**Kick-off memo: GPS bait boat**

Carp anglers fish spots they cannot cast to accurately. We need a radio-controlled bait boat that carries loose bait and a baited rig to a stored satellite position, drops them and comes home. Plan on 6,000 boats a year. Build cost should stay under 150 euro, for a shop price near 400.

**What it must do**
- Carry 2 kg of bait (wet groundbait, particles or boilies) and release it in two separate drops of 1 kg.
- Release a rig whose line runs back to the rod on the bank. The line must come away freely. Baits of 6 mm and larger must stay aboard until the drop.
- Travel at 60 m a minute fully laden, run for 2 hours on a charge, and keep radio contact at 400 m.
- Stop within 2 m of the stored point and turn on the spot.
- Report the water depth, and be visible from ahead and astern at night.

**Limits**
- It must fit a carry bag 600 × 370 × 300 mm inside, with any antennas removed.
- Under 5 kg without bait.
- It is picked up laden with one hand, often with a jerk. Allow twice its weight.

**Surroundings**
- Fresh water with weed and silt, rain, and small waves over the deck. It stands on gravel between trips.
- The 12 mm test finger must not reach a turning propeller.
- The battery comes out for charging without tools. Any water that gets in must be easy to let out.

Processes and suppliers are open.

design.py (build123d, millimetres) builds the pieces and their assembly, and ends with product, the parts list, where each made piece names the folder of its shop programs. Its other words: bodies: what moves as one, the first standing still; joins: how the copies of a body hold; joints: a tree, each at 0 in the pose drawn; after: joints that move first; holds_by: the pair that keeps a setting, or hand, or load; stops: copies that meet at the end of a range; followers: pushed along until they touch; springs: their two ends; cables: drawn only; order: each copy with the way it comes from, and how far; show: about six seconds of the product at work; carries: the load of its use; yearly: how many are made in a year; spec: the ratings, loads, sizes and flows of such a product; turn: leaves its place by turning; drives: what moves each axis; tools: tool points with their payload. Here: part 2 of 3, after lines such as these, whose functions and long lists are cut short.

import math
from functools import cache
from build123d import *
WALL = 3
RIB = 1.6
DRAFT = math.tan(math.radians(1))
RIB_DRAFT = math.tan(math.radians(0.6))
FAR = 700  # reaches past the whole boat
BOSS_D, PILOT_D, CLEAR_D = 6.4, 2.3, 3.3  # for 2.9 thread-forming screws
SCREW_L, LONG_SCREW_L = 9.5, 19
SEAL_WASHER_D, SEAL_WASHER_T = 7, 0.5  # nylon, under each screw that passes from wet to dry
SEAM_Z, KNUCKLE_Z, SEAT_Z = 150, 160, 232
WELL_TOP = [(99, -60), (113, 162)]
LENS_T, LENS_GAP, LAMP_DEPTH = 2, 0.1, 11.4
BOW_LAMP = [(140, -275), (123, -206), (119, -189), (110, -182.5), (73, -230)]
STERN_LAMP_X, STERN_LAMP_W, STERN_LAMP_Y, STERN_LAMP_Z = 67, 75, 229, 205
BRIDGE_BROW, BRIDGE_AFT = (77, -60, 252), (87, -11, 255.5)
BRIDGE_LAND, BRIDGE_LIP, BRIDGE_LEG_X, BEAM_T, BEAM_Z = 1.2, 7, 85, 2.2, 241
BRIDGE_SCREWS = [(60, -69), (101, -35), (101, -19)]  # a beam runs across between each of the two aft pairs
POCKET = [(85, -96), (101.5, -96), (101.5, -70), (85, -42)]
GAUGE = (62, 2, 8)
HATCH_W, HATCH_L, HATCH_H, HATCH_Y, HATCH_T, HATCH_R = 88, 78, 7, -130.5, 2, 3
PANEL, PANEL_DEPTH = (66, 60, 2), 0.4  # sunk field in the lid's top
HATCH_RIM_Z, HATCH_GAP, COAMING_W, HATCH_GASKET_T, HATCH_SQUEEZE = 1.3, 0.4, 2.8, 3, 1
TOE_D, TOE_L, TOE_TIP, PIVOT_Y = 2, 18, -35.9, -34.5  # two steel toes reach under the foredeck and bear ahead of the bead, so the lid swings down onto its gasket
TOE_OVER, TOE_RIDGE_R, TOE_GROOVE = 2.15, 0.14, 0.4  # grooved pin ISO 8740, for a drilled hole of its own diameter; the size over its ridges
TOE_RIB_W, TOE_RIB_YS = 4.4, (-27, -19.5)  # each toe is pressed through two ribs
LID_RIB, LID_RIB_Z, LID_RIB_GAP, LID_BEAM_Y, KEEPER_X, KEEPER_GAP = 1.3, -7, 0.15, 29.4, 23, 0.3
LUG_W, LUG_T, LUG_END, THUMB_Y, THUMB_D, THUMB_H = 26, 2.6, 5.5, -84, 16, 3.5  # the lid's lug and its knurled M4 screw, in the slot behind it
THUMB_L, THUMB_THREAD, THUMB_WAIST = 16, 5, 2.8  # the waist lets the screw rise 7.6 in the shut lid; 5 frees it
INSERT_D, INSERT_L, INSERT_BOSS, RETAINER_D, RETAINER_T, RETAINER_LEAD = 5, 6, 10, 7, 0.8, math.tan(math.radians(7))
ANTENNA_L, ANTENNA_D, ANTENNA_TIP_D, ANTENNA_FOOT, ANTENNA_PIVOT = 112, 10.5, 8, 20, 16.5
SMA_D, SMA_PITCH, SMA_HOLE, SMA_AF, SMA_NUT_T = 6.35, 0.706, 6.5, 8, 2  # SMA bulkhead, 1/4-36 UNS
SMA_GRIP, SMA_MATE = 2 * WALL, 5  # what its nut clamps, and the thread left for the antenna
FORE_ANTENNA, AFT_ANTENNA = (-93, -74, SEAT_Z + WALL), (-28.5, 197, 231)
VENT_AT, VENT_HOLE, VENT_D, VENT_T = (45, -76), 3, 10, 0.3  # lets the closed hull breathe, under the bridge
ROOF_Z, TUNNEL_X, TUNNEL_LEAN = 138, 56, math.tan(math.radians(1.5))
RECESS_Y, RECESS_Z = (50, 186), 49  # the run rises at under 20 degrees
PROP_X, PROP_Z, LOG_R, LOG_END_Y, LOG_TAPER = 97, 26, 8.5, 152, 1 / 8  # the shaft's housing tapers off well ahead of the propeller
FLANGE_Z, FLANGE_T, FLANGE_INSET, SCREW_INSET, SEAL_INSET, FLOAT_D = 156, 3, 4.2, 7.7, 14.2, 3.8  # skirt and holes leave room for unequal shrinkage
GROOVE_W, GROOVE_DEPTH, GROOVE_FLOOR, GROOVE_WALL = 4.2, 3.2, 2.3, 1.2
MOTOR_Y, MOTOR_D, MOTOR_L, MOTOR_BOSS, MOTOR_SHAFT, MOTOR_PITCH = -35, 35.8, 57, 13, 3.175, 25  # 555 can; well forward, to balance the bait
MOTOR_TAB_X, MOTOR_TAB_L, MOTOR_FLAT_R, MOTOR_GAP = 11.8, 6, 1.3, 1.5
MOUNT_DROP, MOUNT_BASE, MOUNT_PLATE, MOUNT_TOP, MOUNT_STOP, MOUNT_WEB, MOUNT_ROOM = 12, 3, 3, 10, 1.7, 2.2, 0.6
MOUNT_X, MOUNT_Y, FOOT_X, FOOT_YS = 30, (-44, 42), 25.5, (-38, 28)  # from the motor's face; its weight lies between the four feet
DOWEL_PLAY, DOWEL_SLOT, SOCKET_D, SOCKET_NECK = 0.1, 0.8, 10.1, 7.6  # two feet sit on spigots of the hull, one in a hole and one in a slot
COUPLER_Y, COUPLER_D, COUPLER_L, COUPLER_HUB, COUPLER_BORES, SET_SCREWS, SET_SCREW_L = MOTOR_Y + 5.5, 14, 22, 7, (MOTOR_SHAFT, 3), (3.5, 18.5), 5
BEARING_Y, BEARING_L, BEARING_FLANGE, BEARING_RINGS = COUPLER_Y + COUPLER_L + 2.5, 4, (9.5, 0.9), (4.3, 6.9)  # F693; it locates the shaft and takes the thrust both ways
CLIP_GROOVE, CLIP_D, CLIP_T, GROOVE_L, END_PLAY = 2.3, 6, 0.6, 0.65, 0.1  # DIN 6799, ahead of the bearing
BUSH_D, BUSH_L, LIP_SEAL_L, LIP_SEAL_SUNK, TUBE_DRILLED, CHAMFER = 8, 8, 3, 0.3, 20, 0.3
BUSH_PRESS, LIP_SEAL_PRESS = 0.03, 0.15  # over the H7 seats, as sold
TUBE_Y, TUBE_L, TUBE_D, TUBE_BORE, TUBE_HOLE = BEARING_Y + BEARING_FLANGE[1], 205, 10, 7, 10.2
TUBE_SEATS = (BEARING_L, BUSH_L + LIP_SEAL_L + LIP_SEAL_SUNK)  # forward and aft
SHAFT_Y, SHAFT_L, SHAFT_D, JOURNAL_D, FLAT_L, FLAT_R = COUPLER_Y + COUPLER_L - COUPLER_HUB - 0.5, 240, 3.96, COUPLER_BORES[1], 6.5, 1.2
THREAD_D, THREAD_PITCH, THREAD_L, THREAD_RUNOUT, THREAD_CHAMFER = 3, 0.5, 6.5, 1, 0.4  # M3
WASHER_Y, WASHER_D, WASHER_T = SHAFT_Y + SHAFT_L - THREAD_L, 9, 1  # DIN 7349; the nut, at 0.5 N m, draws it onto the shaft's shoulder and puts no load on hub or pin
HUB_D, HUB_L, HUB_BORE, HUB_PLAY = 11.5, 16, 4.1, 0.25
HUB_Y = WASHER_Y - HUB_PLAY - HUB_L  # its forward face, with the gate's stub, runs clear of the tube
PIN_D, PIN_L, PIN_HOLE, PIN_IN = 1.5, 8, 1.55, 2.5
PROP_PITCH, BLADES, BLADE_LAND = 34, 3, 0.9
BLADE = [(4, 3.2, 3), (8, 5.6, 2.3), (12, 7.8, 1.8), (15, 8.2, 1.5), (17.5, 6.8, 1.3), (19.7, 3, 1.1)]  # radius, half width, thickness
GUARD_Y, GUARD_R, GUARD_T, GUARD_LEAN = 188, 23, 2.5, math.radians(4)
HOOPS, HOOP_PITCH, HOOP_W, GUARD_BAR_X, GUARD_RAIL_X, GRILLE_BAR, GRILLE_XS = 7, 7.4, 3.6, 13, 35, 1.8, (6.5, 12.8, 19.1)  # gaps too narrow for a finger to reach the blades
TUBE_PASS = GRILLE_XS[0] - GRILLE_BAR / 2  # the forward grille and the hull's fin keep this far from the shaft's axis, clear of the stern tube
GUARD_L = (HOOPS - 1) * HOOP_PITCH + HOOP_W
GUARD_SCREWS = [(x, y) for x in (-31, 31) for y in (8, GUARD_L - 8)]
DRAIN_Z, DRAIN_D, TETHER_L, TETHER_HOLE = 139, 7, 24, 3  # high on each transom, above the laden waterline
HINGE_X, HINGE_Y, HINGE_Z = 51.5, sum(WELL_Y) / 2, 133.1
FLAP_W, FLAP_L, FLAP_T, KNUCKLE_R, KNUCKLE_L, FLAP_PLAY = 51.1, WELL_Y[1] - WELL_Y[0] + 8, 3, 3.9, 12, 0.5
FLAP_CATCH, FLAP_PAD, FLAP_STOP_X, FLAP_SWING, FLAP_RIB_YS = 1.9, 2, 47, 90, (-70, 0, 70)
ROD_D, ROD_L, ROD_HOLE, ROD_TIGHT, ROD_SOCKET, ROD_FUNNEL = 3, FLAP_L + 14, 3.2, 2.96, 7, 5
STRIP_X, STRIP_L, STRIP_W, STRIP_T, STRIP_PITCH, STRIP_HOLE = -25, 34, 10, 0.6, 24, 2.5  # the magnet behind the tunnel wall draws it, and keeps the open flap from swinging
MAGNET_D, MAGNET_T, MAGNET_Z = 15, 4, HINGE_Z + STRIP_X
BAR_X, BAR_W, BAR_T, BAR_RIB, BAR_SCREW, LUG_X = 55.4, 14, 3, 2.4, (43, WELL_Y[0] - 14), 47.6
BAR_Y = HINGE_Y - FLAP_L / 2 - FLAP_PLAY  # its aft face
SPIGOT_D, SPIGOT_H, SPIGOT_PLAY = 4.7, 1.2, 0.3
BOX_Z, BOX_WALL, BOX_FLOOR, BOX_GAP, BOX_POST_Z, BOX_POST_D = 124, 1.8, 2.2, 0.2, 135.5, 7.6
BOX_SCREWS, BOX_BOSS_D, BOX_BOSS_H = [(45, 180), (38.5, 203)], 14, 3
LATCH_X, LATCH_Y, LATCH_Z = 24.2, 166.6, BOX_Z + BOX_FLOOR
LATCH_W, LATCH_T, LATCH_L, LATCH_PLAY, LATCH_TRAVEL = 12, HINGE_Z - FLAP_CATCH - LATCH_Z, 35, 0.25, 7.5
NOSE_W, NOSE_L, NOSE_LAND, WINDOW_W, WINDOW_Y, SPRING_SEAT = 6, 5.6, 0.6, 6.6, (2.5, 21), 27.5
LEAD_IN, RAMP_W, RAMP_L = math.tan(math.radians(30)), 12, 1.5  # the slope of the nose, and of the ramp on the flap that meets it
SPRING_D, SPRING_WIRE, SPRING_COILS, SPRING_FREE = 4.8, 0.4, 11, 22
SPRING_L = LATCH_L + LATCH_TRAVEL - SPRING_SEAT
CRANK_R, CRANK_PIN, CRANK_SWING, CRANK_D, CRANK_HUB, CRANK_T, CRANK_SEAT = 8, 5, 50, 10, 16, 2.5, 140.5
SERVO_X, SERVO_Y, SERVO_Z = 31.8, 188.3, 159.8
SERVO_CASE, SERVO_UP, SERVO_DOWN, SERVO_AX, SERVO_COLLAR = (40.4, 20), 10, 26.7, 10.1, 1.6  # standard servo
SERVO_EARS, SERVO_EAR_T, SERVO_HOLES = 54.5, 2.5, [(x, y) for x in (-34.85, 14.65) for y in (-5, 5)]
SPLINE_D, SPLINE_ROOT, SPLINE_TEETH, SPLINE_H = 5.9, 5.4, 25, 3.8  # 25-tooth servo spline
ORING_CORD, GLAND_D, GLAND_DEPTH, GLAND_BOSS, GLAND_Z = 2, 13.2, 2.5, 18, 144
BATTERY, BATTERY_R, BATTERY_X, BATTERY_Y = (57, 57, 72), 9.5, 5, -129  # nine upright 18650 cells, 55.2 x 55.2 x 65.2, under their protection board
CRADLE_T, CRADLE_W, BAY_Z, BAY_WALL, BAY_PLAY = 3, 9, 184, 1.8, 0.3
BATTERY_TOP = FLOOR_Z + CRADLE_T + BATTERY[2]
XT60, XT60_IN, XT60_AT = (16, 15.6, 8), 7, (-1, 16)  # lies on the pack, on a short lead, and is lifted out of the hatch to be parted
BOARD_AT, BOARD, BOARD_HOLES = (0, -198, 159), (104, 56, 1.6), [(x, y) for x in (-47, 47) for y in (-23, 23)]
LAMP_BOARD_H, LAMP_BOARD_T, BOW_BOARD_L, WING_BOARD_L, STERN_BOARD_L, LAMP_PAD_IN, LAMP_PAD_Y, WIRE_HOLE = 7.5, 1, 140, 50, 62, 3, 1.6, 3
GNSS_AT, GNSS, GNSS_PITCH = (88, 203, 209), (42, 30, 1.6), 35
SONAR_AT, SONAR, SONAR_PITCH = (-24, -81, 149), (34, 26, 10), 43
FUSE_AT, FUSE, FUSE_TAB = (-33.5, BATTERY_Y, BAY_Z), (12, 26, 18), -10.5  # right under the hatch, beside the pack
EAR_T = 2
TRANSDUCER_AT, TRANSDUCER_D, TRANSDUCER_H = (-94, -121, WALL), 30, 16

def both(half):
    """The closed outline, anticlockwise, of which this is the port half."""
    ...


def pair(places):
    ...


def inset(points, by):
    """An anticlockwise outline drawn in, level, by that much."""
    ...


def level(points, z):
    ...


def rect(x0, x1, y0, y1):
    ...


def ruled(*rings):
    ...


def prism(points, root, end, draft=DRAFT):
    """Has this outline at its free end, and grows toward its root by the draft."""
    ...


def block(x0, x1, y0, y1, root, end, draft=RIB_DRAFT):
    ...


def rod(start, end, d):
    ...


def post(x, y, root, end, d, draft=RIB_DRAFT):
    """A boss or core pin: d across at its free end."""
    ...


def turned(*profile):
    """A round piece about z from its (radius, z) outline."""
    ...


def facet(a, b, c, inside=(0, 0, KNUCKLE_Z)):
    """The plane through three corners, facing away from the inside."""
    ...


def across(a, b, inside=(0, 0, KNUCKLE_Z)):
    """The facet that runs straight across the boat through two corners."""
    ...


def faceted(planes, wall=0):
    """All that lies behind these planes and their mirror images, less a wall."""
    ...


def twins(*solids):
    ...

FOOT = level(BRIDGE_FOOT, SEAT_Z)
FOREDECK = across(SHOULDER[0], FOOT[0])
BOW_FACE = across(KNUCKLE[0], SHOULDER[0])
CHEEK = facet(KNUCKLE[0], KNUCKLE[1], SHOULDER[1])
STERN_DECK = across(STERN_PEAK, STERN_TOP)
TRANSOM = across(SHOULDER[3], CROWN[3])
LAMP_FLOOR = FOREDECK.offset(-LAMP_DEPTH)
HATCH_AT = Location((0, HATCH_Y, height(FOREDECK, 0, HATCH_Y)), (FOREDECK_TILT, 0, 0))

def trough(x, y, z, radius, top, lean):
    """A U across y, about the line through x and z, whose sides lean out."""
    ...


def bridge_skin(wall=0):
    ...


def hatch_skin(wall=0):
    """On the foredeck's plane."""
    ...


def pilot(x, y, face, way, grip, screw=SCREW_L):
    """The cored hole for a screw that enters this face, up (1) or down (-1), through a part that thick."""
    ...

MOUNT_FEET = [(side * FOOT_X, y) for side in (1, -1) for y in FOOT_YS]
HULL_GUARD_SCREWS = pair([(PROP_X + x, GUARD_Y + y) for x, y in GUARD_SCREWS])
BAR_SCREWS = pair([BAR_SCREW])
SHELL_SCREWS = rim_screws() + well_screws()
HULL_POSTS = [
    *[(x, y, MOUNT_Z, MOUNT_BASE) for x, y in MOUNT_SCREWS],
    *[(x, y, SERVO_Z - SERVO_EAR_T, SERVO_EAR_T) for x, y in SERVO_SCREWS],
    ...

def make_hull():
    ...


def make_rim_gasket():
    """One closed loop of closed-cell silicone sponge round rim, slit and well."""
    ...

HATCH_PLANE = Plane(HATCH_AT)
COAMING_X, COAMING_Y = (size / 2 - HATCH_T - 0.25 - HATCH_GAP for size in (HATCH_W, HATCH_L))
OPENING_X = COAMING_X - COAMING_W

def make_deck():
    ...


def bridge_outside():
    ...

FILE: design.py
@cache
def bridge_inside():
    """Open aft between two boxed legs, so that the fingers go under the lip and its beams."""
    top, grip_y, foot = BRIDGE_AFT[2] + 1, WELL_TOP[0][1] - 1, SEAT_Z + 0.2
    roof, (tip_x, tip_y) = [across(BRIDGE_BROW, BRIDGE_AFT)], POCKET[3]
    arch = faceted(roof, BRIDGE_LIP) & block(1.7 - BRIDGE_LEG_X, BRIDGE_LEG_X - 1.7, BRIDGE_AFT[1] - 4, FOOT[2][1] + 5, SEAT_Z - 1, top, 4 * DRAFT)
    behind_pocket = faceted(roof, WALL) & block(tip_x - 5, tip_x + 1.5, tip_y + 2, tip_y + 15, SEAT_Z - 1, top, DRAFT)
    with BuildPart() as room:
        add([bridge_skin(WALL), arch, *twins(behind_pocket)])
        add(block(-POCKET[0][0], POCKET[0][0], grip_y - RIB, grip_y, top, foot), mode=Mode.SUBTRACT)
        add(twins(block(BRIDGE_LEG_X + 0.5, BRIDGE_LEG_X + 0.5 + BEAM_T, grip_y, FOOT[2][1], top, foot)), mode=Mode.SUBTRACT)
        for x, y in BRIDGE_SCREWS[1:]:
            add([block(-x, x, y - BEAM_T / 2, y + BEAM_T / 2, top, BEAM_Z), *twins(block(BRIDGE_LEG_X + 1, x, y - RIB / 2, y + RIB / 2, top, foot))], mode=Mode.SUBTRACT)
        add([block(x - RIB / 2, x + RIB / 2, grip_y - 1, BRIDGE_AFT[1], top, BRIDGE_BROW[2] - 4) for x in (-50, 0, 50)], mode=Mode.SUBTRACT)
        add([post(x, y, top, SEAT_Z, BOSS_D) for x, y in pair(BRIDGE_SCREWS)], mode=Mode.SUBTRACT)
        add([pilot(x, y, SEAT_Z, 1, WALL) for x, y in pair(BRIDGE_SCREWS)])
        add([post(x, y, SEAT_Z + 5, BRIDGE_BROW[2] - 10, PILOT_D - 0.4, DRAFT) for x, y in pair(BRIDGE_SCREWS[:1])])  # cores the tall bosses
    return room.part


def make_bridge():
    with BuildPart() as bridge:
        add(bridge_outside())
        add(bridge_inside(), mode=Mode.SUBTRACT)
    return bridge.part


def lid_level(z):
    """A level plane at that height, as the lid sees it."""
    return Plane(HATCH_AT.inverse() * Pos(0, HATCH_Y, z))


LID_RIB_X = OPENING_X - LID_RIB_GAP
TOES = pair([(LID_RIB_X - 0.1 - TOE_RIB_W / 2, TOE_TIP, -WALL - TOE_D / 2)])


def lid_moulding():
    """It swings down on two toes at its front, and a captive thumb screw holds its back. Its ribs locate it in the opening, stiffen it against the gasket and keep the pack down."""
    side, root, front = LID_RIB_X, HATCH_H - 1, TOE_RIB_YS[0] + LID_RIB / 2
    hole_y = HATCH_PLANE.to_local_coords(Vector(0, THUMB_Y, SEAT_Z + LUG_T / 2)).Y
    with BuildPart() as lug:
        add(prism(both([(LUG_W / 2, HATCH_L / 2 - 1.2), (LUG_W / 2, hole_y), (LUG_END, hole_y + LUG_END)]), LID_RIB_Z, HATCH_H - 2))
        split(bisect_by=lid_level(SEAT_Z))
        split(bisect_by=lid_level(SEAT_Z + LUG_T), keep=Keep.BOTTOM)
        add(post(0, hole_y, root, LID_RIB_Z, 4.9), mode=Mode.SUBTRACT)
    with BuildPart() as hatch:
        add(hatch_skin())
        fillet(hatch.edges().group_by(Axis.Z)[-1], 1)
        add(hatch_skin(HATCH_T), mode=Mode.SUBTRACT)
        with BuildSketch(Plane.XY.offset(HATCH_H)):
            RectangleRounded(*PANEL)
        extrude(amount=-PANEL_DEPTH, mode=Mode.SUBTRACT)
        add(lug.part)
        add(twins(block(side - LID_RIB, side - 0.1, front, LID_BEAM_Y + LID_RIB, root, LID_RIB_Z)))
        add(twins(*[block(side - 0.1 - TOE_RIB_W, side - 0.1, y, y + LID_RIB, root, LID_RIB_Z) for y in TOE_RIB_YS]))
        add(block(LID_RIB / 2 - side, side - LID_RIB / 2, LID_BEAM_Y - 0.2, LID_BEAM_Y + LID_RIB - 0.2, root, -WALL))
        for x in (BATTERY_X - KEEPER_X, BATTERY_X + KEEPER_X):
            add(block(x - LID_RIB / 2, x + LID_RIB / 2, front + 6, LID_BEAM_Y, root, LID_RIB_Z + 2.5).split(lid_level(BATTERY_TOP + KEEPER_GAP)))
    return hatch.part


def make_hatch():
    with BuildPart() as hatch:
        add(lid_moulding())
        add([rod((x, y, z), (x, y + TOE_L, z), TOE_D) for x, y, z in TOES], mode=Mode.SUBTRACT)  # drilled in a jig after moulding
    return hatch.part


HATCH_GASKET_Y = 2.5
HATCH_GASKET = (2 * COAMING_X + 0.6, 2 * (COAMING_Y - HATCH_GASKET_Y) + 0.6, 1.5), (2 * OPENING_X - 0.1, 2 * (HATCH_GASKET_Y - TOE_RIB_YS[0]) + 0.4, 0.5)


def make_hatch_gasket():
    with BuildPart() as gasket:
        with BuildSketch():
            RectangleRounded(*HATCH_GASKET[0])
            RectangleRounded(*HATCH_GASKET[1], mode=Mode.SUBTRACT)
        extrude(amount=HATCH_GASKET_T)
    return gasket.part


BOW_FACETS, STERN_FACETS = [BOW_FACE, CHEEK, FOREDECK], [TRANSOM, STERN_DECK]


def bow_lens_body(wall=0):
    """Open toward the rebate's floor and back wall; with a wall, its hollow."""
    with BuildPart() as lens:
        add(faceted(BOW_FACETS, wall))
        if wall:
            end = facet(*level(BOW_LAMP[2:4], SEAM_Z + 30), (BOW_LAMP[3][0], BOW_LAMP[3][1] - 1.2, SEAT_Z), (0, -FAR / 2, SEAM_Z))
            add(faceted([Plane((*BOW_LAMP[2], SEAT_Z), z_dir=(1, 0.24, 2 * DRAFT)), end], wall + 1), mode=Mode.INTERSECT)
        else:
            add(prism(inset(both(BOW_LAMP), LENS_GAP), SEAT_Z, KNUCKLE_Z), mode=Mode.INTERSECT)
            split(bisect_by=LAMP_FLOOR)
    return lens.part


def make_bow_lens():
    with BuildPart() as lens:
        add(bow_lens_body())
        add(bow_lens_body(LENS_T), mode=Mode.SUBTRACT)
    return lens.part


def stern_lens_body(wall=0):
    half = STERN_LAMP_W / 2 - LENS_GAP - wall
    with BuildPart() as lens:
        add(faceted(STERN_FACETS, wall))
        add(block(-half, half, STERN_LAMP_Y + LENS_GAP - 2.5 * wall, FAR / 2, SEAT_Z, STERN_LAMP_Z - wall, -RIB_DRAFT if wall else DRAFT), mode=Mode.INTERSECT)
    return lens.part


def make_stern_lens():
    with BuildPart() as lens:
        add(stern_lens_body())
        add(stern_lens_body(LENS_T), mode=Mode.SUBTRACT)
    return lens.part


# ================================================================ Propeller drives
def mount_bores():
    """The room and the bores at the motor's end, and the socket whose shoulder holds the bearing's flange against the stern tube."""
    half, reach = MOTOR_D / 2 + MOUNT_ROOM, 5 - MOUNT_Y[0]
    room = ruled(*[level(both([(half + RIB_DRAFT * reach, -reach), (half, 0)]), z) for z in (-MOUNT_DROP, MOUNT_TOP + 2)])
    motor = [rod((x, -1, 0), (x, MOUNT_PLATE + 0.6, 0), d) for x, d in ((0, MOTOR_BOSS + 0.1), (-MOTOR_PITCH / 2, 3.4), (MOTOR_PITCH / 2, 3.4))]
    stop, r, end = BEARING_Y - MOTOR_Y, SOCKET_D / 2, MOUNT_Y[1]
    return [room, *motor], [Rot(-90, 0, 0) * turned((0, stop), (r, stop), (r, stop + 4), (r + 0.08, end - 1), (r + 1, end), (r + 1, end + 1), (0, end + 1))]


def mount_seats():
    """Take the hull's two spigots: a slot forward and a hole aft."""
    d, low = SPIGOT_D + DOWEL_PLAY, -MOUNT_DROP
    with BuildPart() as seats:
        with BuildSketch(Plane.XY.offset(low - 1)):
            with Locations((FOOT_X, FOOT_YS[0])):
                SlotOverall(d + DOWEL_SLOT, d, rotation=90)
            with Locations((FOOT_X, FOOT_YS[1])):
                Circle(d / 2)
        extrude(amount=SPIGOT_H + 1.2)
    return seats.part


def make_motor_mount():
    """About the shaft's axis, with the motor's face on y = 0. Two webbed rails run forward beside the can to the forward feet."""
    low, (fore, aft), stop, inner = -MOUNT_DROP, MOUNT_Y, BEARING_Y - MOTOR_Y, MOTOR_D / 2 + MOUNT_ROOM
    side, toes = inner + MOUNT_WEB, low + MOUNT_BASE + 3
    slopes = [across((0, y0, MOUNT_TOP - 0.5), (0, y1, toes), (0, 0, low)) for y0, y1 in ((-4, fore), (MOUNT_PLATE + 4, aft))]
    with BuildPart() as mount:
        add(block(-MOUNT_X, MOUNT_X, fore, aft + 1, low, low + MOUNT_BASE))
        add(block(-side + 0.2, side - 0.2, -1, MOUNT_PLATE - RIB_DRAFT * MOUNT_TOP, low, MOUNT_TOP - 1))
        add(block(-7.5, 7.5, stop - MOUNT_STOP, aft + 1, low, 7.5))
        add(twins(block(inner, side, fore + 1, aft - 1, low, MOUNT_TOP) & faceted(slopes)))
        split(bisect_by=Plane((0, aft, 0), z_dir=(0, -1, 0)))
        add([*sum(mount_bores(), []), mount_seats()], mode=Mode.SUBTRACT)
        add(Solid.extrude(Face(trough(0, stop, 0, SOCKET_NECK / 2, MOUNT_TOP, math.radians(1))), (0, -MOUNT_STOP - 1, 0)), mode=Mode.SUBTRACT)  # open above, to reach the clip
        add(block(-5, 5, stop + 0.6, aft - 2.3, low - 1, -SOCKET_D / 2 - 2.2), mode=Mode.SUBTRACT)  # cores the socket's foot
        add([rod((x, y, low), (x, y, low + MOUNT_BASE), FLOAT_D) for x, y in MOUNT_FEET], mode=Mode.SUBTRACT)
    return mount.part


def make_stern_tube():
    """Seats H7: the ball bearing forward, against its flange; aft a bush and, outside it, the lip seal, which is renewed from astern. Packed with grease."""
    r, seat, bore, c = TUBE_D / 2, BUSH_D / 2, TUBE_BORE / 2, CHAMFER
    fore, aft = TUBE_SEATS[0], TUBE_L - TUBE_SEATS[1]
    with BuildPart() as tube:
        add(turned((seat + c, 0), (r - c, 0), (r, c), (r, TUBE_L - c), (r - c, TUBE_L), (seat + c, TUBE_L), (seat, TUBE_L - c), (seat, aft), (bore, aft), (bore, fore), (seat, fore), (seat, c)))
    return tube.part


PIN_Z, JOURNAL_L, GROOVE_Z = HUB_Y + PIN_IN - SHAFT_Y, BEARING_Y + BEARING_L - SHAFT_Y, BEARING_Y - END_PLAY + GROOVE_L - CLIP_T - SHAFT_Y


def make_propeller_shaft():
    """Its forward shoulder and a clip hold it in the ball bearing; its aft shoulder takes the propeller's nut."""
    r, journal, thread, c, shoulder = SHAFT_D / 2, JOURNAL_D / 2, THREAD_D / 2, THREAD_CHAMFER, SHAFT_L - THREAD_L
    with BuildPart() as shaft:
        add(turned((0, 0), (journal - c, 0), (journal, c), (journal, JOURNAL_L), (r, JOURNAL_L), (r, shoulder), (thread, shoulder), (thread, SHAFT_L - c), (thread - c, SHAFT_L), (0, SHAFT_L)))  # M3
        add(turned(*rect(CLIP_GROOVE / 2, r, GROOVE_Z - GROOVE_L, GROOVE_Z)), mode=Mode.SUBTRACT)
        with Locations((0, -FLAT_R, 0)):
            Box(SHAFT_D, 1, FLAT_L, align=(Align.CENTER, Align.MAX, Align.MIN), mode=Mode.SUBTRACT)
        add(rod((0, -SHAFT_D, PIN_Z), (0, SHAFT_D, PIN_Z), PIN_HOLE), mode=Mode.SUBTRACT)
    return shaft.part


def blade_rise(radius):
    return PROP_PITCH / (2 * math.pi * radius)


def blade_section(radius, half, thick):
    at = lambda y, z: (radius, y, HUB_L / 2 + y * blade_rise(radius) + z)
    land = BLADE_LAND / 2
    return Wire([*[Edge.make_three_point_arc(at(-half, s * land), at(0, s * thick / 2), at(half, s * land)) for s in (1, -1)], *[Edge.make_line(at(y, land), at(y, -land)) for y in (half, -half)]])


def make_right_propeller():
    r, lean = HUB_D / 2, DRAFT * HUB_L / 2
    with BuildPart() as propeller:
        add(turned((0, 0), (r - lean, 0), (r, HUB_L / 2), (r - lean, HUB_L - 2.5), (r - 1.5, HUB_L), (0, HUB_L)))
        blade = Solid.make_loft([blade_section(*row) for row in BLADE])
        with PolarLocations(0, BLADES):
            add(blade)
        add(rod((0, 0, -1), (0, 0, HUB_L + 1), HUB_BORE), mode=Mode.SUBTRACT)  # reamed after moulding
        add(block(-PIN_D / 2 - 0.1, PIN_D / 2 + 0.1, -PIN_L / 2 - 0.2, PIN_L / 2 + 0.2, -1, PIN_IN + PIN_D / 2), mode=Mode.SUBTRACT)  # takes the drive pin
    return propeller.part


def make_left_propeller():
    with BuildPart() as propeller:
        add(mirror(make_right_propeller(), Plane.YZ, mode=Mode.PRIVATE))
    return propeller.part


def guard_trough(radius, start, end):
    return Solid.extrude(Face(trough(0, start, 0, radius, RECESS_Z - PROP_Z, GUARD_LEAN)), (0, end - start, 0))


def guard_ends():
    return block(-FAR / 2, FAR / 2, 0, GUARD_L, -PROP_Z, RECESS_Z - PROP_Z, -RIB_DRAFT)


def guard_gates():
    """Forward and aft: all that lies beyond the inside of the cage's end."""
    return [block(-GUARD_RAIL_X, GUARD_RAIL_X, y0, y1, -PROP_Z, RECESS_Z - PROP_Z) for y0, y1 in ((-30, HOOP_W - 0.5), (GUARD_L - HOOP_W + 0.5, GUARD_L + 30))]


def make_weed_guard():
    """A cage of hoops and bars about the shaft's axis, hung from two rails."""
    top, bar = RECESS_Z - PROP_Z, HOOP_W / 2
    with BuildPart() as guard:
        add(guard_trough(GUARD_R + GUARD_T, 0, GUARD_L))
        add(block(-GUARD_RAIL_X, GUARD_RAIL_X, -1, GUARD_L + 1, top, top - GUARD_T))
        add(block(0.2 - bar, bar - 0.2, 0, GUARD_L, -GUARD_R - 1, -PROP_Z))  # a skid level with the keel, on which the boat stands ashore
        add(guard_trough(GUARD_R, -2, GUARD_L + 2), mode=Mode.SUBTRACT)
        for x0, x1, end in ((bar + 0.3, GUARD_BAR_X - bar - 0.3, 0), (GUARD_BAR_X + bar + 0.3, GUARD_RAIL_X + 2, top - GUARD_T)):
            add(twins(*[block(x0, x1, k * HOOP_PITCH + HOOP_W + 0.4, (k + 1) * HOOP_PITCH - 0.4, -PROP_Z, end) for k in range(HOOPS - 1)]), mode=Mode.SUBTRACT)
        # A grille closes each end to weed and fingers; the forward one passes the stern tube
        half = GRILLE_BAR / 2
        fore = [*[(s * x - half, s * x + half, -PROP_Z, top) for s in (1, -1) for x in GRILLE_XS], *[(s * TUBE_PASS, s * GUARD_RAIL_X, top - GUARD_T, top) for s in (1, -1)],
                (-half, half, -PROP_Z, -TUBE_PASS - half), (-GRILLE_XS[0], GRILLE_XS[0], -TUBE_PASS - GRILLE_BAR, -TUBE_PASS)]  # the last two close it under the tube
        aft = [(-GUARD_RAIL_X, GUARD_RAIL_X, top - GUARD_T, top), *[(x - half, x + half, -PROP_Z, top) for x in (0, *GRILLE_XS, *[-x for x in GRILLE_XS])]]
        for gate, bars in zip(guard_gates(), (fore, aft)):
            add([block(x0, x1, 0, GUARD_L, z0, z1, 0) & gate & guard_trough(GUARD_R + 1, 0, GUARD_L) for x0, x1, z0, z1 in bars])
        add(guard_ends(), mode=Mode.INTERSECT)
        add([rod((x, y, top - GUARD_T - 1), (x, y, top), CLEAR_D) for x, y in GUARD_SCREWS], mode=Mode.SUBTRACT)
    return guard.part


PLUG_HEAD, PLUG_TAB, TETHER_W = (6, 2), (2.6, 9, 12), 4


def make_drain_plug():
    """Pushed into the transom, whose outside lies on z = 0; the bead opens behind the wall. It is drawn by its tab, and hangs on a strap whose barb stays in the hull."""
    r, stud, (head, thick), (tab_t, tab_w, tab_l) = DRAIN_D / 2 + 0.2, TETHER_HOLE / 2 + 0.15, PLUG_HEAD, PLUG_TAB
    with BuildPart() as plug:
        add(turned((0, -thick), (head - 0.5, -thick), (head, 0.5 - thick), (head, 0), (r, 0), (r, WALL), (r + 0.25, WALL + 0.5), (r - 0.7, WALL + 3.5), (2.1, WALL + 3.5), (1.9, 0), (0, 0)))
        add(block(-tab_t / 2, tab_t / 2, -tab_w / 2, tab_w / 2, 0.5 - thick, -thick - tab_l))
        add(block(head - 1, TETHER_L - 2, -TETHER_W / 2, TETHER_W / 2, 0, 0.6 - thick))
        add(Pos(TETHER_L, 0) * turned((0, -thick), (3.2, -thick), (3.5, 0), (stud, 0), (stud, WALL), (stud + 0.6, WALL + 0.2), (1, WALL + 3), (0, WALL + 3)))
    return plug.part


# ================================================================ Flaps and latches
FLAP_STOP = TUNNEL_X + TUNNEL_LEAN * (ROOF_Z - HINGE_Z + FLAP_STOP_X) - HINGE_X
STRIP_SCREWS = [(STRIP_X + side * STRIP_PITCH / 2, 0) for side in (1, -1)]


def knuckle_bore(way):
    r, end, inner = ROD_HOLE / 2, FLAP_L / 2, FLAP_L / 2 - KNUCKLE_L - 0.5
    return Rot(-90 * way, 0, 0) * turned((0, inner), (r + 0.02, inner), (r + 0.14, end - 0.6), (r + 0.75, end), (r + 0.75, end + 1), (0, end + 1))


def flap_ramp():
    """Leads the flap's end onto the latch's nose as it is pushed shut."""
    x, start = LATCH_X - HINGE_X, FLAP_L / 2 - RAMP_L
    room = block(x - RAMP_W / 2, x + RAMP_W / 2, start - 1, start + RAMP_L + 1, KNUCKLE_R + 1, 0, DRAFT)
    return room.split(Plane((0, start, KNUCKLE_R), z_dir=(0, 1, LEAD_IN)))


def make_flap():
    """About its hinge, along y; the same piece serves both sides."""
    half, under = FLAP_L / 2, KNUCKLE_R - FLAP_T
    with BuildPart() as flap:
        add(rod((0, -half, 0), (0, half, 0), 2 * KNUCKLE_R))
        add(block(-KNUCKLE_R - 1, KNUCKLE_R + 1, KNUCKLE_L - half, half - KNUCKLE_L, -KNUCKLE_R - 1, 0, 3 * DRAFT), mode=Mode.SUBTRACT)
        with Locations((0, 0, under)):
            Box(FLAP_W, FLAP_L, FLAP_T, align=(Align.MAX, Align.CENTER, Align.MIN))
        Box(KNUCKLE_R, FLAP_L, under, align=(Align.MAX, Align.CENTER, Align.MIN))
        ribs = [block(-FLAP_STOP_X - 2, -FLAP_STOP_X, -half + 1, half - 1, under + 0.5, -FLAP_STOP)]  # meets the tunnel wall when open
        ribs += [block(-FLAP_STOP_X - 1, -2.5, s * (half - 0.1), s * (half - 2.3), under + 0.5, -FLAP_CATCH) for s in (1, -1)]  # rests on the latch
        ribs += [block(-FLAP_STOP_X - 1, -KNUCKLE_R - 1.5, y - RIB / 2, y + RIB / 2, under + 0.5, -FLAP_PAD) for y in FLAP_RIB_YS]
        add(ribs)
        add([post(x, y, under + 0.5, -FLAP_PAD, 5) for x, y in STRIP_SCREWS])
        add([rod((x, y, -FLAP_PAD), (x, y, KNUCKLE_R - 1), 1.75) for x, y in STRIP_SCREWS], mode=Mode.SUBTRACT)
        add([rod((0, -half, 0), (0, half, 0), ROD_HOLE), knuckle_bore(1), knuckle_bore(-1)], mode=Mode.SUBTRACT)
        add([flap_ramp(), flap_ramp().mirror(Plane.XZ)], mode=Mode.SUBTRACT)
    return flap.part


STRIP_R = 1.5


def make_flap_strip():
    with BuildPart() as strip:
        with BuildSketch():
            RectangleRounded(STRIP_L, STRIP_W, STRIP_R)
            with GridLocations(STRIP_PITCH, 0, 2, 1):
                Circle(STRIP_HOLE / 2, mode=Mode.SUBTRACT)
        extrude(amount=STRIP_T)
    return strip.part


ROD_CHAMFER = 0.3


def make_hinge_rod():
    with BuildPart() as pin:
        Cylinder(ROD_D / 2, ROD_L, align=(Align.CENTER, Align.CENTER, Align.MIN))
        chamfer(pin.edges().filter_by(GeomType.CIRCLE), ROD_CHAMFER)
    return pin.part


def rod_socket(x, way, reach=1):
    """The funnelled blind hole for a rod's end: free aft of the flap (1), tight forward of it (-1)."""
    r, mouth = (ROD_HOLE if way > 0 else ROD_TIGHT) / 2, ROD_FUNNEL / 2
    at = Pos(x, HINGE_Y + way * (FLAP_L / 2 + FLAP_PLAY), HINGE_Z) * Rot(-90 * way, 0, 0)
    return at * turned((0, -reach), (mouth, -reach), (mouth, 0), (r, 1.3), (r, ROD_SOCKET), (0, ROD_SOCKET))


def spigot_seat(x, y, top):
    return [rod((x, y, top - SPIGOT_H - 0.2), (x, y, top), SPIGOT_D + SPIGOT_PLAY), post(x, y, top, BOX_Z - 1, CLEAR_D - 0.1)]


def bar_grooves():
    half = (SPIGOT_D + SPIGOT_PLAY) / 2
    return [cut for x, y in BAR_SCREWS for cut in (*spigot_seat(x, y, ROOF_Z), block(x - half, x + half, y, BAR_Y + 1, ROOF_Z + 1, ROOF_Z - SPIGOT_H - 0.2, 0))]


def make_hinge_bar():
    """Carries both rods, pressed in, and slides aft until its two grooves bottom on the hull's spigots."""
    y0, y1 = BAR_Y - BAR_W, BAR_Y
    with BuildPart() as bar:
        add(prism(rect(-BAR_X, BAR_X, y0, y1), HINGE_Z - KNUCKLE_R, ROOF_Z, -DRAFT))
        add([block(-x, x, y0 - 1, y, BOX_Z, ROOF_Z - BAR_T, DRAFT) for x, y in ((LUG_X, y1 - BAR_RIB), (BAR_X + 1, y1 - ROD_SOCKET - 2))], mode=Mode.SUBTRACT)
        add(bar_grooves(), mode=Mode.SUBTRACT)
        add([rod_socket(s * HINGE_X, -1) for s in (1, -1)], mode=Mode.SUBTRACT)
    return bar.part


BOX_TOP, GUIDE = ROOF_Z - BOX_GAP, LATCH_W / 2 + LATCH_PLAY
BOX_ROOM = rect(LATCH_X - GUIDE, BAR_X - BOX_WALL - 0.3, LATCH_Y, LATCH_Y + LATCH_L + LATCH_TRAVEL)


def latch_box():
    return prism(inset(BOX_ROOM, -BOX_WALL), BOX_TOP, BOX_Z, DRAFT)


def nose_notch():
    return block(LATCH_X - NOSE_W / 2 - 0.4, LATCH_X + NOSE_W / 2 + 0.4, LATCH_Y - 4, LATCH_Y + 1, BOX_TOP, LATCH_Z, 3.5 * DRAFT)

def make_port_latch_housing():
    with BuildPart() as housing:
        add(latch_box())
        add(prism(BOX_ROOM, BOX_TOP, LATCH_Z, RIB_DRAFT), mode=Mode.SUBTRACT)
        add(block(LATCH_X + GUIDE, LATCH_X + GUIDE + RIB, LATCH_Y - 1, BOX_ROOM[2][1] + 1, BOX_Z + 1, LATCH_Z + LATCH_T))
        add(block(LUG_X + 0.4, BOX_ROOM[1][0] + 1, LATCH_Y - 1, LATCH_Y + ROD_SOCKET - 0.5, BOX_Z + 1, BOX_TOP))
        add([post(x, y, BOX_Z + 1, BOX_POST_Z, BOX_POST_D) for x, y in BOX_SCREWS])
        r, low = BOX_BOSS_D / 2, BOX_Z - BOX_BOSS_H
        add(Pos(SERVO_X + 1.5, SERVO_Y) * turned((r - 2.4, BOX_Z), (r, BOX_Z), (r - 0.3, low + 1.2), (r - 1.2, low), (r - 2.2, low)))
        add(nose_notch(), mode=Mode.SUBTRACT)
        add(block(LUG_X + 2.2, BOX_ROOM[1][0], LATCH_Y, LATCH_Y + ROD_SOCKET - 2.3, BOX_Z - 1, HINGE_Z - ROD_HOLE), mode=Mode.SUBTRACT)  # cores the rod's lug
        for x, y in BOX_SCREWS:
            add(spigot_seat(x, y, BOX_POST_Z), mode=Mode.SUBTRACT)
        add([rod((x, SERVO_Y, BOX_Z), (x, SERVO_Y, LATCH_Z), 3) for x in (LATCH_X - 1, SERVO_X + 3.5, LUG_X)], mode=Mode.SUBTRACT)  # drains
        add(rod_socket(HINGE_X, 1), mode=Mode.SUBTRACT)
    return housing.part


def make_starboard_latch_housing():
    with BuildPart() as housing:
        add(mirror(make_port_latch_housing(), Plane.YZ, mode=Mode.PRIVATE))
    return housing.part


def make_latch():
    """Its stop face lies on y = 0. The long window lets the flap snap shut past the crank."""
    w, slot, nose, mid = LATCH_W / 2, WINDOW_W / 2, NOSE_W / 2, LATCH_T / 2
    with BuildPart() as latch:
        add(prism(both([(nose, -NOSE_L), (nose, 0), (w, 0), (w, LATCH_L), (slot + 0.2, LATCH_L), (slot, SPRING_SEAT)]), LATCH_T, 0, RIB_DRAFT))
        add([block(-slot, slot, *span, -1, LATCH_T + 1) for span in (WINDOW_Y, (WINDOW_Y[1] + 2.3, SPRING_SEAT - 2.3))], mode=Mode.SUBTRACT)
        add(block(1.9 - nose, nose - 1.9, -2, WINDOW_Y[0] - 1.5, -1, mid + 0.3), mode=Mode.SUBTRACT)  # cores the nose
        split(bisect_by=Plane((0, -NOSE_L, LATCH_T - NOSE_LAND), z_dir=(0, 1, LEAD_IN)))  # the flap pushes it back by this slope
        add(Pos(0, 0, mid) * Rot(-90, 0, 0) * post(0, 0, SPRING_SEAT - 1, LATCH_L - 1, SPRING_D - 2 * SPRING_WIRE - 0.9, DRAFT))
    return latch.part


def make_latch_spring():
    with BuildPart() as spring:
        with BuildSketch():
            Circle(SPRING_D / 2)
            Circle(SPRING_D / 2 - SPRING_WIRE, mode=Mode.SUBTRACT)
        extrude(amount=SPRING_L)
    return spring.part


def spline(play=0):
    return [(((SPLINE_D, SPLINE_ROOT)[k % 2] / 2 + play) * math.cos(a := math.pi * k / SPLINE_TEETH), ((SPLINE_D, SPLINE_ROOT)[k % 2] / 2 + play) * math.sin(a)) for k in range(2 * SPLINE_TEETH)]


SPLINE_END = SERVO_Z - SERVO_UP - SERVO_COLLAR - SPLINE_H
CRANK_Z = ROOF_Z - 0.3


def make_crank():
    """About the servo's axis, with its pin toward +x. Its hub keeps the O-ring in the gland."""
    low, top, r = CRANK_Z - CRANK_T, SPLINE_END + SPLINE_H - 0.3, CRANK_D / 2
    with BuildPart() as crank:
        with BuildSketch(Plane.XY.offset(low)):
            Circle(CRANK_HUB / 2)
            with Locations((CRANK_R, 0)):
                Circle(CRANK_PIN / 2 + 1)
        extrude(amount=CRANK_T)
        add(turned((0, low), (r, low), (r, ROOF_Z + GLAND_DEPTH - 0.2), (r - 0.15, top - 0.6), (r - 0.6, top), (0, top)))
        add(post(CRANK_R, 0, low + 1, LATCH_Z + 1.2, CRANK_PIN - 0.1))
        add([post(0, 0, low - 1, CRANK_SEAT, SEAL_WASHER_D + 0.3), rod((0, 0, low), (0, 0, top), 3.2)], mode=Mode.SUBTRACT)
        with BuildSketch(Plane.XY.offset(SPLINE_END)):
            Polygon(*spline(0.03), align=None)
        extrude(amount=SPLINE_H, mode=Mode.SUBTRACT)
    return crank.part


# ================================================================ Boards and battery cradle
CRADLE = [(BATTERY[0] - 2 * less, BATTERY[1] - 2 * less, 4) for less in (0, CRADLE_W)]


def make_battery_cradle():
    """The pack stands on it."""
    with BuildPart() as cradle:
        with BuildSketch():
            RectangleRounded(*CRADLE[0])
            RectangleRounded(*CRADLE[1], mode=Mode.SUBTRACT)
        extrude(amount=CRADLE_T)
    return cradle.part


def bare_board(length, width, thick, holes=()):
    with BuildPart() as board:
        with BuildSketch():
            Rectangle(length, width)
            if holes:
                with Locations(*holes):
                    Circle(1.6, mode=Mode.SUBTRACT)
        extrude(amount=thick)
    return board.part


def make_main_board():
    return bare_board(*BOARD, BOARD_HOLES)


def make_bow_lamp_board():
    return bare_board(BOW_BOARD_L, LAMP_BOARD_H, LAMP_BOARD_T)


def make_wing_lamp_board():
    return bare_board(WING_BOARD_L, LAMP_BOARD_H, LAMP_BOARD_T)


def make_stern_lamp_board():
    return bare_board(STERN_BOARD_L, LAMP_BOARD_H, LAMP_BOARD_T)


# ================================================================ Bought parts
STANDING = (Align.CENTER, Align.CENTER, Align.MIN)
HANGING = (Align.CENTER, Align.CENTER, Align.MAX)


def pan_screw(d, length, head, high, point):
    with BuildPart() as screw:
        add(turned((0, -length), (point[0], -length), (d / 2, point[1] - length), (d / 2, 0), (head / 2, 0), (head / 2, high * 0.55), (head * 0.32, high), (0, high)))
        with Locations((0, 0, high), Location((0, 0, high), 90)):
            Box(head * 0.5, head * 0.12, high * 0.6, align=HANGING, mode=Mode.SUBTRACT)
    return screw.part


def make_screw():
    return pan_screw(2.9, SCREW_L, 5.5, 2.4, (0.3, 2.3))


def make_long_screw():
    return pan_screw(2.9, LONG_SCREW_L, 5.5, 2.4, (0.3, 2.3))


def make_strip_screw():
    return pan_screw(2.2, 5, 4.2, 1.8, (0.2, 1.8))


def make_motor_screw():
    return pan_screw(3, 6, 5.6, 2.4, (1.15, 0.35))


def make_crank_screw():
    return pan_screw(3, 8, 5.6, 2.4, (1.15, 0.35))


def make_set_screw():
    with BuildPart() as screw:
        add(turned((0, -SET_SCREW_L), (1.15, -SET_SCREW_L), (1.5, 0.35 - SET_SCREW_L), (1.5, 0), (0, 0)))
        with BuildSketch():
            RegularPolygon(0.75, 6, major_radius=False)
        extrude(amount=-1.5, mode=Mode.SUBTRACT)
    return screw.part


def hex_nut(flats, bore, thick):
    with BuildPart() as nut:
        with BuildSketch():
            RegularPolygon(flats / 2, 6, major_radius=False)
            Circle(bore / 2, mode=Mode.SUBTRACT)
        extrude(amount=thick)
    return nut.part


def make_lock_nut():
    with BuildPart() as nut:
        add(hex_nut(5.5, THREAD_D, 2.4))
        add(turned((THREAD_D / 2, 2.4), (2.6, 2.4), (2.6, 3.5), (2.2, 4), (THREAD_D / 2, 4)))
    return nut.part


def dowel_pin(d, length):
    with BuildPart() as pin:
        Cylinder(d / 2, length, align=STANDING)
        chamfer(pin.edges().filter_by(GeomType.CIRCLE), d / 10)
    return pin.part


def make_drive_pin():
    return dowel_pin(PIN_D, PIN_L)


def make_toe_pin():
    """A ridge stands up on both sides of each of its three grooves, and bites into the lid's ribs."""
    with BuildPart() as pin:
        add(dowel_pin(TOE_D, TOE_L))
        with BuildSketch(Plane.XY.offset(TOE_D / 4)):
            for side in SIDES:
                with PolarLocations(TOE_OVER / 2 - TOE_RIDGE_R, 3, start_angle=90 + side * 17):
                    Circle(TOE_RIDGE_R)
        extrude(amount=TOE_L - TOE_D / 2)
        with BuildSketch():
            with PolarLocations(TOE_D / 2, 3, start_angle=90):
                Rectangle(TOE_GROOVE, TOE_GROOVE, rotation=45)
        extrude(amount=TOE_L, mode=Mode.SUBTRACT)
    return pin.part


def make_propeller_washer():
    with BuildPart() as washer:
        Cylinder(WASHER_D / 2, WASHER_T, align=STANDING)
        Hole(1.6)
    return washer.part


def make_bearing_outer_ring():
    """With its flange and its two seals."""
    r, seal, ring, (flange, t) = BUSH_D / 2, BEARING_RINGS[0] / 2 + 0.05, BEARING_RINGS[1] / 2, BEARING_FLANGE
    with BuildPart() as outer:
        add(turned((ring, 0), (flange / 2, 0), (flange / 2, t), (r, t), (r, BEARING_L - 0.15), (r - 0.15, BEARING_L), (ring, BEARING_L), (ring, BEARING_L - 0.3), (seal, BEARING_L - 0.3), (seal, 0.3), (ring, 0.3)))
    return outer.part


def make_bearing_inner_ring():
    with BuildPart() as inner:
        Cylinder(BEARING_RINGS[0] / 2, BEARING_L, align=STANDING)
        Hole(JOURNAL_D / 2)
    return inner.part


def make_shaft_clip():
    """Open toward +y."""
    with BuildPart() as clip:
        with BuildSketch():
            Circle(CLIP_D / 2)
            Circle(CLIP_GROOVE / 2, mode=Mode.SUBTRACT)
            Polygon((-0.97, 0), (0.97, 0), (0.97, 1), (1.5, CLIP_D / 2), (-1.5, CLIP_D / 2), (-0.97, 1), align=None, mode=Mode.SUBTRACT)
        extrude(amount=CLIP_T)
    return clip.part


def make_sealing_washer():
    with BuildPart() as washer:
        Cylinder(SEAL_WASHER_D / 2, SEAL_WASHER_T, align=STANDING)
        Hole(1.6)
    return washer.part


def make_coupler():
    r, gap = COUPLER_D / 2, COUPLER_L - 2 * COUPLER_HUB
    with BuildPart() as coupler:
        Cylinder(r, COUPLER_L, align=STANDING)
        chamfer(coupler.edges().filter_by(GeomType.CIRCLE), CHAMFER)
        add([rod((0, 0, 0), (0, 0, COUPLER_L / 2), COUPLER_BORES[0]), rod((0, 0, COUPLER_L / 2), (0, 0, COUPLER_L), COUPLER_BORES[1])], mode=Mode.SUBTRACT)
        with Locations((0, 0, COUPLER_L / 2)), PolarLocations(r, 4, 45):
            Box(1, 2.5, gap, mode=Mode.SUBTRACT)  # the spider's arms
        add([rod((0, 0, z), (0, -COUPLER_D, z), 3) for z in SET_SCREWS], mode=Mode.SUBTRACT)  # M3
    return coupler.part


def make_thumb_screw():
    r, waist, start, grooves = THUMB_D / 2, THUMB_WAIST / 2, THUMB_THREAD - THUMB_L, 36
    with BuildPart() as screw:
        add(turned((0, -THUMB_L), (1.5, -THUMB_L), (2, 0.5 - THUMB_L), (2, start), (waist, start + 0.6), (waist, 0), (r - 0.4, 0), (r, 0.4), (r, THUMB_H - 0.4), (r - 0.4, THUMB_H), (0, THUMB_H)))
        with PolarLocations(r, grooves):
            Box(0.5, 0.5, 2 * THUMB_H + 1, rotation=(0, 0, 45), mode=Mode.SUBTRACT)
    return screw.part


def make_insert():
    with BuildPart() as insert:
        Cylinder(INSERT_D / 2, INSERT_L, align=HANGING)
        Hole(2)
    return insert.part


def make_retainer():
    """Run on past the thumb screw's thread, it rides loose on the waist and keeps the screw with the lid."""
    with BuildPart() as washer:
        Cylinder(RETAINER_D / 2, RETAINER_T, align=STANDING)
        Hole(2)
    return washer.part


def make_bush():
    r = (BUSH_D + BUSH_PRESS) / 2
    with BuildPart() as bush:
        add(turned((2, 0), (r, 0), (r, BUSH_L), (2, BUSH_L)))
        chamfer(bush.edges().filter_by(GeomType.CIRCLE), 0.2)
    return bush.part


def make_lip_seal():
    r = (BUSH_D + LIP_SEAL_PRESS) / 2
    with BuildPart() as seal:
        add(turned((2.1, 0), (r, 0), (r, LIP_SEAL_L), (r - 0.8, LIP_SEAL_L), (r - 0.8, 1), (2.7, 1), (2.7, 2.6), (2.1, 2.6), (1.85, 2)))
    return seal.part


def make_o_ring():
    with BuildPart() as ring:
        Torus((CRANK_D + ORING_CORD) / 2, ORING_CORD / 2)
    return ring.part


def make_magnet():
    with BuildPart() as magnet:
        Cylinder(MAGNET_D / 2, MAGNET_T, align=STANDING)
        chamfer(magnet.edges().filter_by(GeomType.CIRCLE), 0.2)
    return magnet.part


def make_motor():
    cap, boss_h = 7, 4.5
    with BuildPart() as motor:
        Cylinder(MOTOR_D / 2, MOTOR_L - cap, align=HANGING)
        fillet(motor.edges().group_by(Axis.Z)[-1], 0.9)
        add([rod((0, 0, cap - MOTOR_L), (0, 0, -MOTOR_L), MOTOR_D - 1), rod((0, 0, -MOTOR_L - MOTOR_TAB_L / 2), (0, 0, boss_h), MOTOR_BOSS)])
        Cylinder(MOTOR_SHAFT / 2 + 0.02, 2 * boss_h + 2, mode=Mode.SUBTRACT)
        with Locations((-MOTOR_TAB_X, 0, -MOTOR_L), (MOTOR_TAB_X, 0, -MOTOR_L)):
            Box(0.4, 3.6, MOTOR_TAB_L, align=HANGING)
        with GridLocations(MOTOR_PITCH, 0, 2, 1):
            Cylinder(1.5, 7, mode=Mode.SUBTRACT)
        with Locations((0, MOTOR_D / 2, -12), (0, -MOTOR_D / 2, -12)):
            Box(12.5, 4, 12, mode=Mode.SUBTRACT)  # vents
    return motor.part


def make_motor_shaft():
    with BuildPart() as shaft:
        add(rod((0, 0, -5.4), (0, 0, 13), MOTOR_SHAFT))
        chamfer(shaft.edges().group_by(Axis.Z)[-1], 0.2)
        with Locations((0, -MOTOR_FLAT_R, 6)):
            Box(MOTOR_SHAFT, 1, 8, align=(Align.CENTER, Align.MAX, Align.MIN), mode=Mode.SUBTRACT)
    return shaft.part


SERVO_LEAD = (SERVO_AX, 0, 4 - SERVO_DOWN)


def make_servo_case():
    (length, width), mid = SERVO_CASE, SERVO_AX - SERVO_CASE[0] / 2
    with BuildPart() as case:
        with BuildSketch(Plane.XY.offset(-SERVO_DOWN)):
            with Locations((mid, 0)):
                RectangleRounded(length, width, 1)
        extrude(amount=SERVO_UP + SERVO_DOWN)
        with BuildSketch():
            with Locations((mid, 0)):
                RectangleRounded(SERVO_EARS, width, 1.6)
            with Locations(*SERVO_HOLES):
                Circle(CLEAR_D / 2, mode=Mode.SUBTRACT)  # brass eyelets
        extrude(amount=SERVO_EAR_T)
        add([rod((x, 0, SERVO_UP), (x, 0, SERVO_UP + SERVO_COLLAR), d) for x, d in ((0, 13), (-8, 10))])
        with Locations((0, 0, SERVO_UP + SERVO_COLLAR)):
            Hole(SPLINE_D / 2 + 0.05, 2)
    return case.part


def make_servo_output():
    neck = SERVO_UP + SERVO_COLLAR
    with BuildPart() as output:
        with BuildSketch(Plane.XY.offset(neck)):
            Polygon(*spline(), align=None)
        extrude(amount=SPLINE_H)
        add(rod((0, 0, neck - 2), (0, 0, neck), SPLINE_D))
        with Locations((0, 0, neck + SPLINE_H)):
            Hole(1.5, SPLINE_H + 1.2)
    return output.part


def make_antenna():
    """On z = 0, over an SMA socket."""
    r, tip = ANTENNA_D / 2, ANTENNA_TIP_D / 2
    with BuildPart() as antenna:
        with BuildSketch(Plane.XZ):
            with BuildLine():
                Polyline((0, ANTENNA_L), (0, SMA_MATE), (SMA_D / 2, SMA_MATE), (SMA_D / 2, 0), (r, 0), (r, 11), (r - 0.6, 11.5), (r - 0.6, 12.5), (r, 13), (r - 0.2, ANTENNA_FOOT), (tip, ANTENNA_L - tip))
                RadiusArc((tip, ANTENNA_L - tip), (0, ANTENNA_L), -tip)
            make_face()
        revolve(axis=Axis.Z)
        # The knuckle: seams beside its tongue, and its rivet
        with Locations(*[(x, y, ANTENNA_PIVOT) for x in (-2, 2) for y in (-r, r)]):
            Box(0.4, 3, 8, mode=Mode.SUBTRACT)
        add(rod((-r - 0.2, 0, ANTENNA_PIVOT), (r + 0.2, 0, ANTENNA_PIVOT), 2.6))
    return antenna.part


def make_antenna_socket():
    """The underside of the deck lies on z = 0."""
    with BuildPart() as socket:
        with BuildSketch():
            RegularPolygon(SMA_AF / 2, 6, major_radius=False)
        extrude(amount=-2)
        add([rod((0, 0, 0), (0, 0, SMA_GRIP + SMA_NUT_T + SMA_MATE), SMA_D), rod((0, 0, -2), (0, 0, -8), 3.5)])
    return socket.part


def make_vent():
    with BuildPart() as vent:
        Cylinder(VENT_D / 2, VENT_T, align=HANGING)
    return vent.part


def make_antenna_nut():
    return hex_nut(SMA_AF, SMA_D, SMA_NUT_T)


BUTTON_DEPTH = 33


def make_button_body():
    with BuildPart() as body:
        add(turned((0, -26), (7, -26), (7, -15), (8, -15), (8, 0), (9, 0), (9, 1.2), (8.2, 2), (6.1, 2), (6.1, -3.1), (0, -3.1)))
        with Locations((-4, 0, -26), (4, 0, -26)):
            Box(0.5, 2.8, BUTTON_DEPTH - 26, align=HANGING)
    return body.part


def make_button():
    with BuildPart() as button:
        add(rod((0, 0, -0.5), (0, 0, 2.3), 12))
        fillet(button.edges().sort_by(Axis.Z)[-1], 0.25)
    return button.part


def make_button_nut():
    return hex_nut(18, 16, 3)


def make_gauge():
    with BuildPart() as gauge:
        Box(*GAUGE, align=STANDING)
    return gauge.part


def make_battery():
    """With a webbing loop over its middle to lift it by."""
    (length, width, high), (x, y) = XT60, XT60_AT
    with BuildPart() as pack:
        with BuildSketch():
            RectangleRounded(*BATTERY[:2], BATTERY_R)
        extrude(amount=BATTERY[2])
        fillet(pack.edges().group_by(Axis.Z)[0] + pack.edges().group_by(Axis.Z)[-1], 2.5)
        with BuildSketch(Plane.XZ):
            with Locations((0, BATTERY[2] + 3)):
                SlotOverall(40, 8)
                SlotOverall(38, 6, mode=Mode.SUBTRACT)
        extrude(amount=6, both=True)
        with Locations((x, y, BATTERY[2])):
            Box(length, width, high, align=(Align.MIN, Align.CENTER, Align.MIN))
        with Locations((x, y, BATTERY[2] + high / 2)):
            Box(XT60_IN, width - 2.04, high - 2.04, align=(Align.MIN, Align.CENTER, Align.CENTER), mode=Mode.SUBTRACT)
    return pack.part


def make_battery_plug():
    """Its nose enters toward +x."""
    length, width, high = XT60
    with BuildPart() as plug:
        Box(length - XT60_IN, width, high, align=(Align.MAX, Align.CENTER, Align.MIN))
        with Locations((0, 0, high / 2)):
            Box(XT60_IN, width - 2, high - 2, align=(Align.MIN, Align.CENTER, Align.CENTER))
    return plug.part


def eared_box(size, ears):
    with BuildPart() as box:
        Box(*size, align=STANDING)
        fillet(box.edges().filter_by(Axis.Z), 2)
        with BuildSketch():
            for x, y in ears:
                SlotCenterPoint((x / 2, y / 2), (x, y), 8)
            with Locations(*ears):
                Circle(CLEAR_D / 2, mode=Mode.SUBTRACT)
        extrude(amount=EAR_T)
    return box.part


def make_fuse_holder():
    return eared_box(FUSE, [(FUSE_TAB, 0)])


def make_sonar_unit():
    return eared_box(SONAR, [(s * SONAR_PITCH / 2, 0) for s in (1, -1)])


def make_transducer():
    with BuildPart() as puck:
        Cylinder(TRANSDUCER_D / 2, TRANSDUCER_H, align=STANDING)
        fillet(puck.edges().sort_by(Axis.Z)[-1], 3)
    return puck.part


def make_satellite_module():
    """The top of its board lies on z = 0, with the 25 mm patch above it."""
    with BuildPart() as module:
        Box(*GNSS, align=HANGING)
        with GridLocations(GNSS_PITCH, 0, 2, 1):
            Cylinder(1.6, 4 * GNSS[2], mode=Mode.SUBTRACT)
        Box(25, 25, 4, align=STANDING)
        with Locations((0, 0, -GNSS[2])):
            Box(20, 22, 3, align=HANGING)
    return module.part


def make_cable_tie():
    """A tie on an adhesive base; the wall lies on x = 0."""
    with BuildPart() as tie:
        Box(1.5, 16, 16, align=(Align.MIN, Align.CENTER, Align.CENTER))
        with BuildSketch(Plane.XZ):
            with Locations((8, 0)):
                RectangleRounded(15, 15, 3)
                RectangleRounded(13, 13, 2, mode=Mode.SUBTRACT)
        extrude(amount=1.5, both=True)
    return tie.part


# ================================================================ Where things stand
SIDES = (1, -1)  # port, starboard
AFT, UPSIDE_DOWN = Rot(-90, 0, 0), Rot(180, 0, 0)
CRANK_REST = [180 + CRANK_SWING / 2, -CRANK_SWING / 2]


def on_shaft(y, x=0, z=0):
    return [Pos(s * PROP_X + x, y, PROP_Z + z) for s in SIDES]


def on_wall(y, z):
    """On the dry side of each tunnel wall, with x pointing away from it."""
    return [Pos(s * (TUNNEL_X + WALL + TUNNEL_LEAN * (ROOF_Z - z) + 0.05), y, z) * Rot(0, 0, 90 - 90 * s) * Rot(0, -math.degrees(math.atan(TUNNEL_LEAN)), 0) for s in SIDES]


FLAPS_AT = [Pos(s * HINGE_X, HINGE_Y, HINGE_Z) * Rot(0, 0, 90 - 90 * s) for s in SIDES]
SERVOS_AT = [Location(Plane((s * SERVO_X, SERVO_Y, SERVO_Z), x_dir=(0, -1, 0), z_dir=(0, 0, -1))) for s in SIDES]
CRANKS_AT = [Pos(s * SERVO_X, SERVO_Y) * Rot(0, 0, turn) for s, turn in zip(SIDES, CRANK_REST)]
PLUG_AT = (BATTERY_X + XT60_AT[0], BATTERY_Y + XT60_AT[1], BATTERY_TOP)
ANTENNAS = [(at, at[2] - SMA_GRIP) for at in (FORE_ANTENNA, AFT_ANTENNA)]

if __name__ == "__main__":
    screw, long_screw, strip_screw, motor_screw, crank_screw, set_screw = make_screw(), make_long_screw(), make_strip_screw(), make_motor_screw(), make_crank_screw(), make_set_screw()
    motor, motor_shaft, mount, coupler, tube, shaft = make_motor(), make_motor_shaft(), make_motor_mount(), make_coupler(), make_stern_tube(), make_propeller_shaft()
    bush, lip_seal, washer, drive_pin, lock_nut, guard, drain_plug = make_bush(), make_lip_seal(), make_propeller_washer(), make_drive_pin(), make_lock_nut(), make_weed_guard(), make_drain_plug()
    flap, strip, hinge_rod, magnet, latch, spring = make_flap(), make_flap_strip(), make_hinge_rod(), make_magnet(), make_latch(), make_latch_spring()
    servo_case, servo_output, crank, o_ring, cable_tie = make_servo_case(), make_servo_output(), make_crank(), make_o_ring(), make_cable_tie()
    seal_washer, outer_ring, inner_ring, clip, toe_pin = make_sealing_washer(), make_bearing_outer_ring(), make_bearing_inner_ring(), make_shaft_clip(), make_toe_pin()
    stern_lens, wing_board, stern_board, antenna, antenna_socket, antenna_nut = make_stern_lens(), make_wing_lamp_board(), make_stern_lamp_board(), make_antenna(), make_antenna_socket(), make_antenna_nut()
    assembly = Compound(children=[
        Location() * make_hull(),  # Hull-1
        Pos(0, 0, FLANGE_Z - GROOVE_DEPTH) * make_rim_gasket(),  # Rim gasket-1
        Location() * make_deck(),  # Deck-1
        *[Pos(x, y, FLANGE_Z - FLANGE_T) * UPSIDE_DOWN * screw for x, y, _ in SHELL_SCREWS],  # Screw
        *[Pos(x, y, z + grip) * screw for x, y, z, grip in HULL_POSTS],  # Screw
        *[Pos(x, y, RECESS_Z - GUARD_T) * UPSIDE_DOWN * screw for x, y in HULL_GUARD_SCREWS],  # Screw
        *[Pos(x, y, ROOF_Z - BAR_T) * UPSIDE_DOWN * screw for x, y in BAR_SCREWS],  # Screw
        *[Pos(x, y, SEAT_Z - WALL - SEAL_WASHER_T) * UPSIDE_DOWN * screw for x, y in pair(BRIDGE_SCREWS)],  # Screw
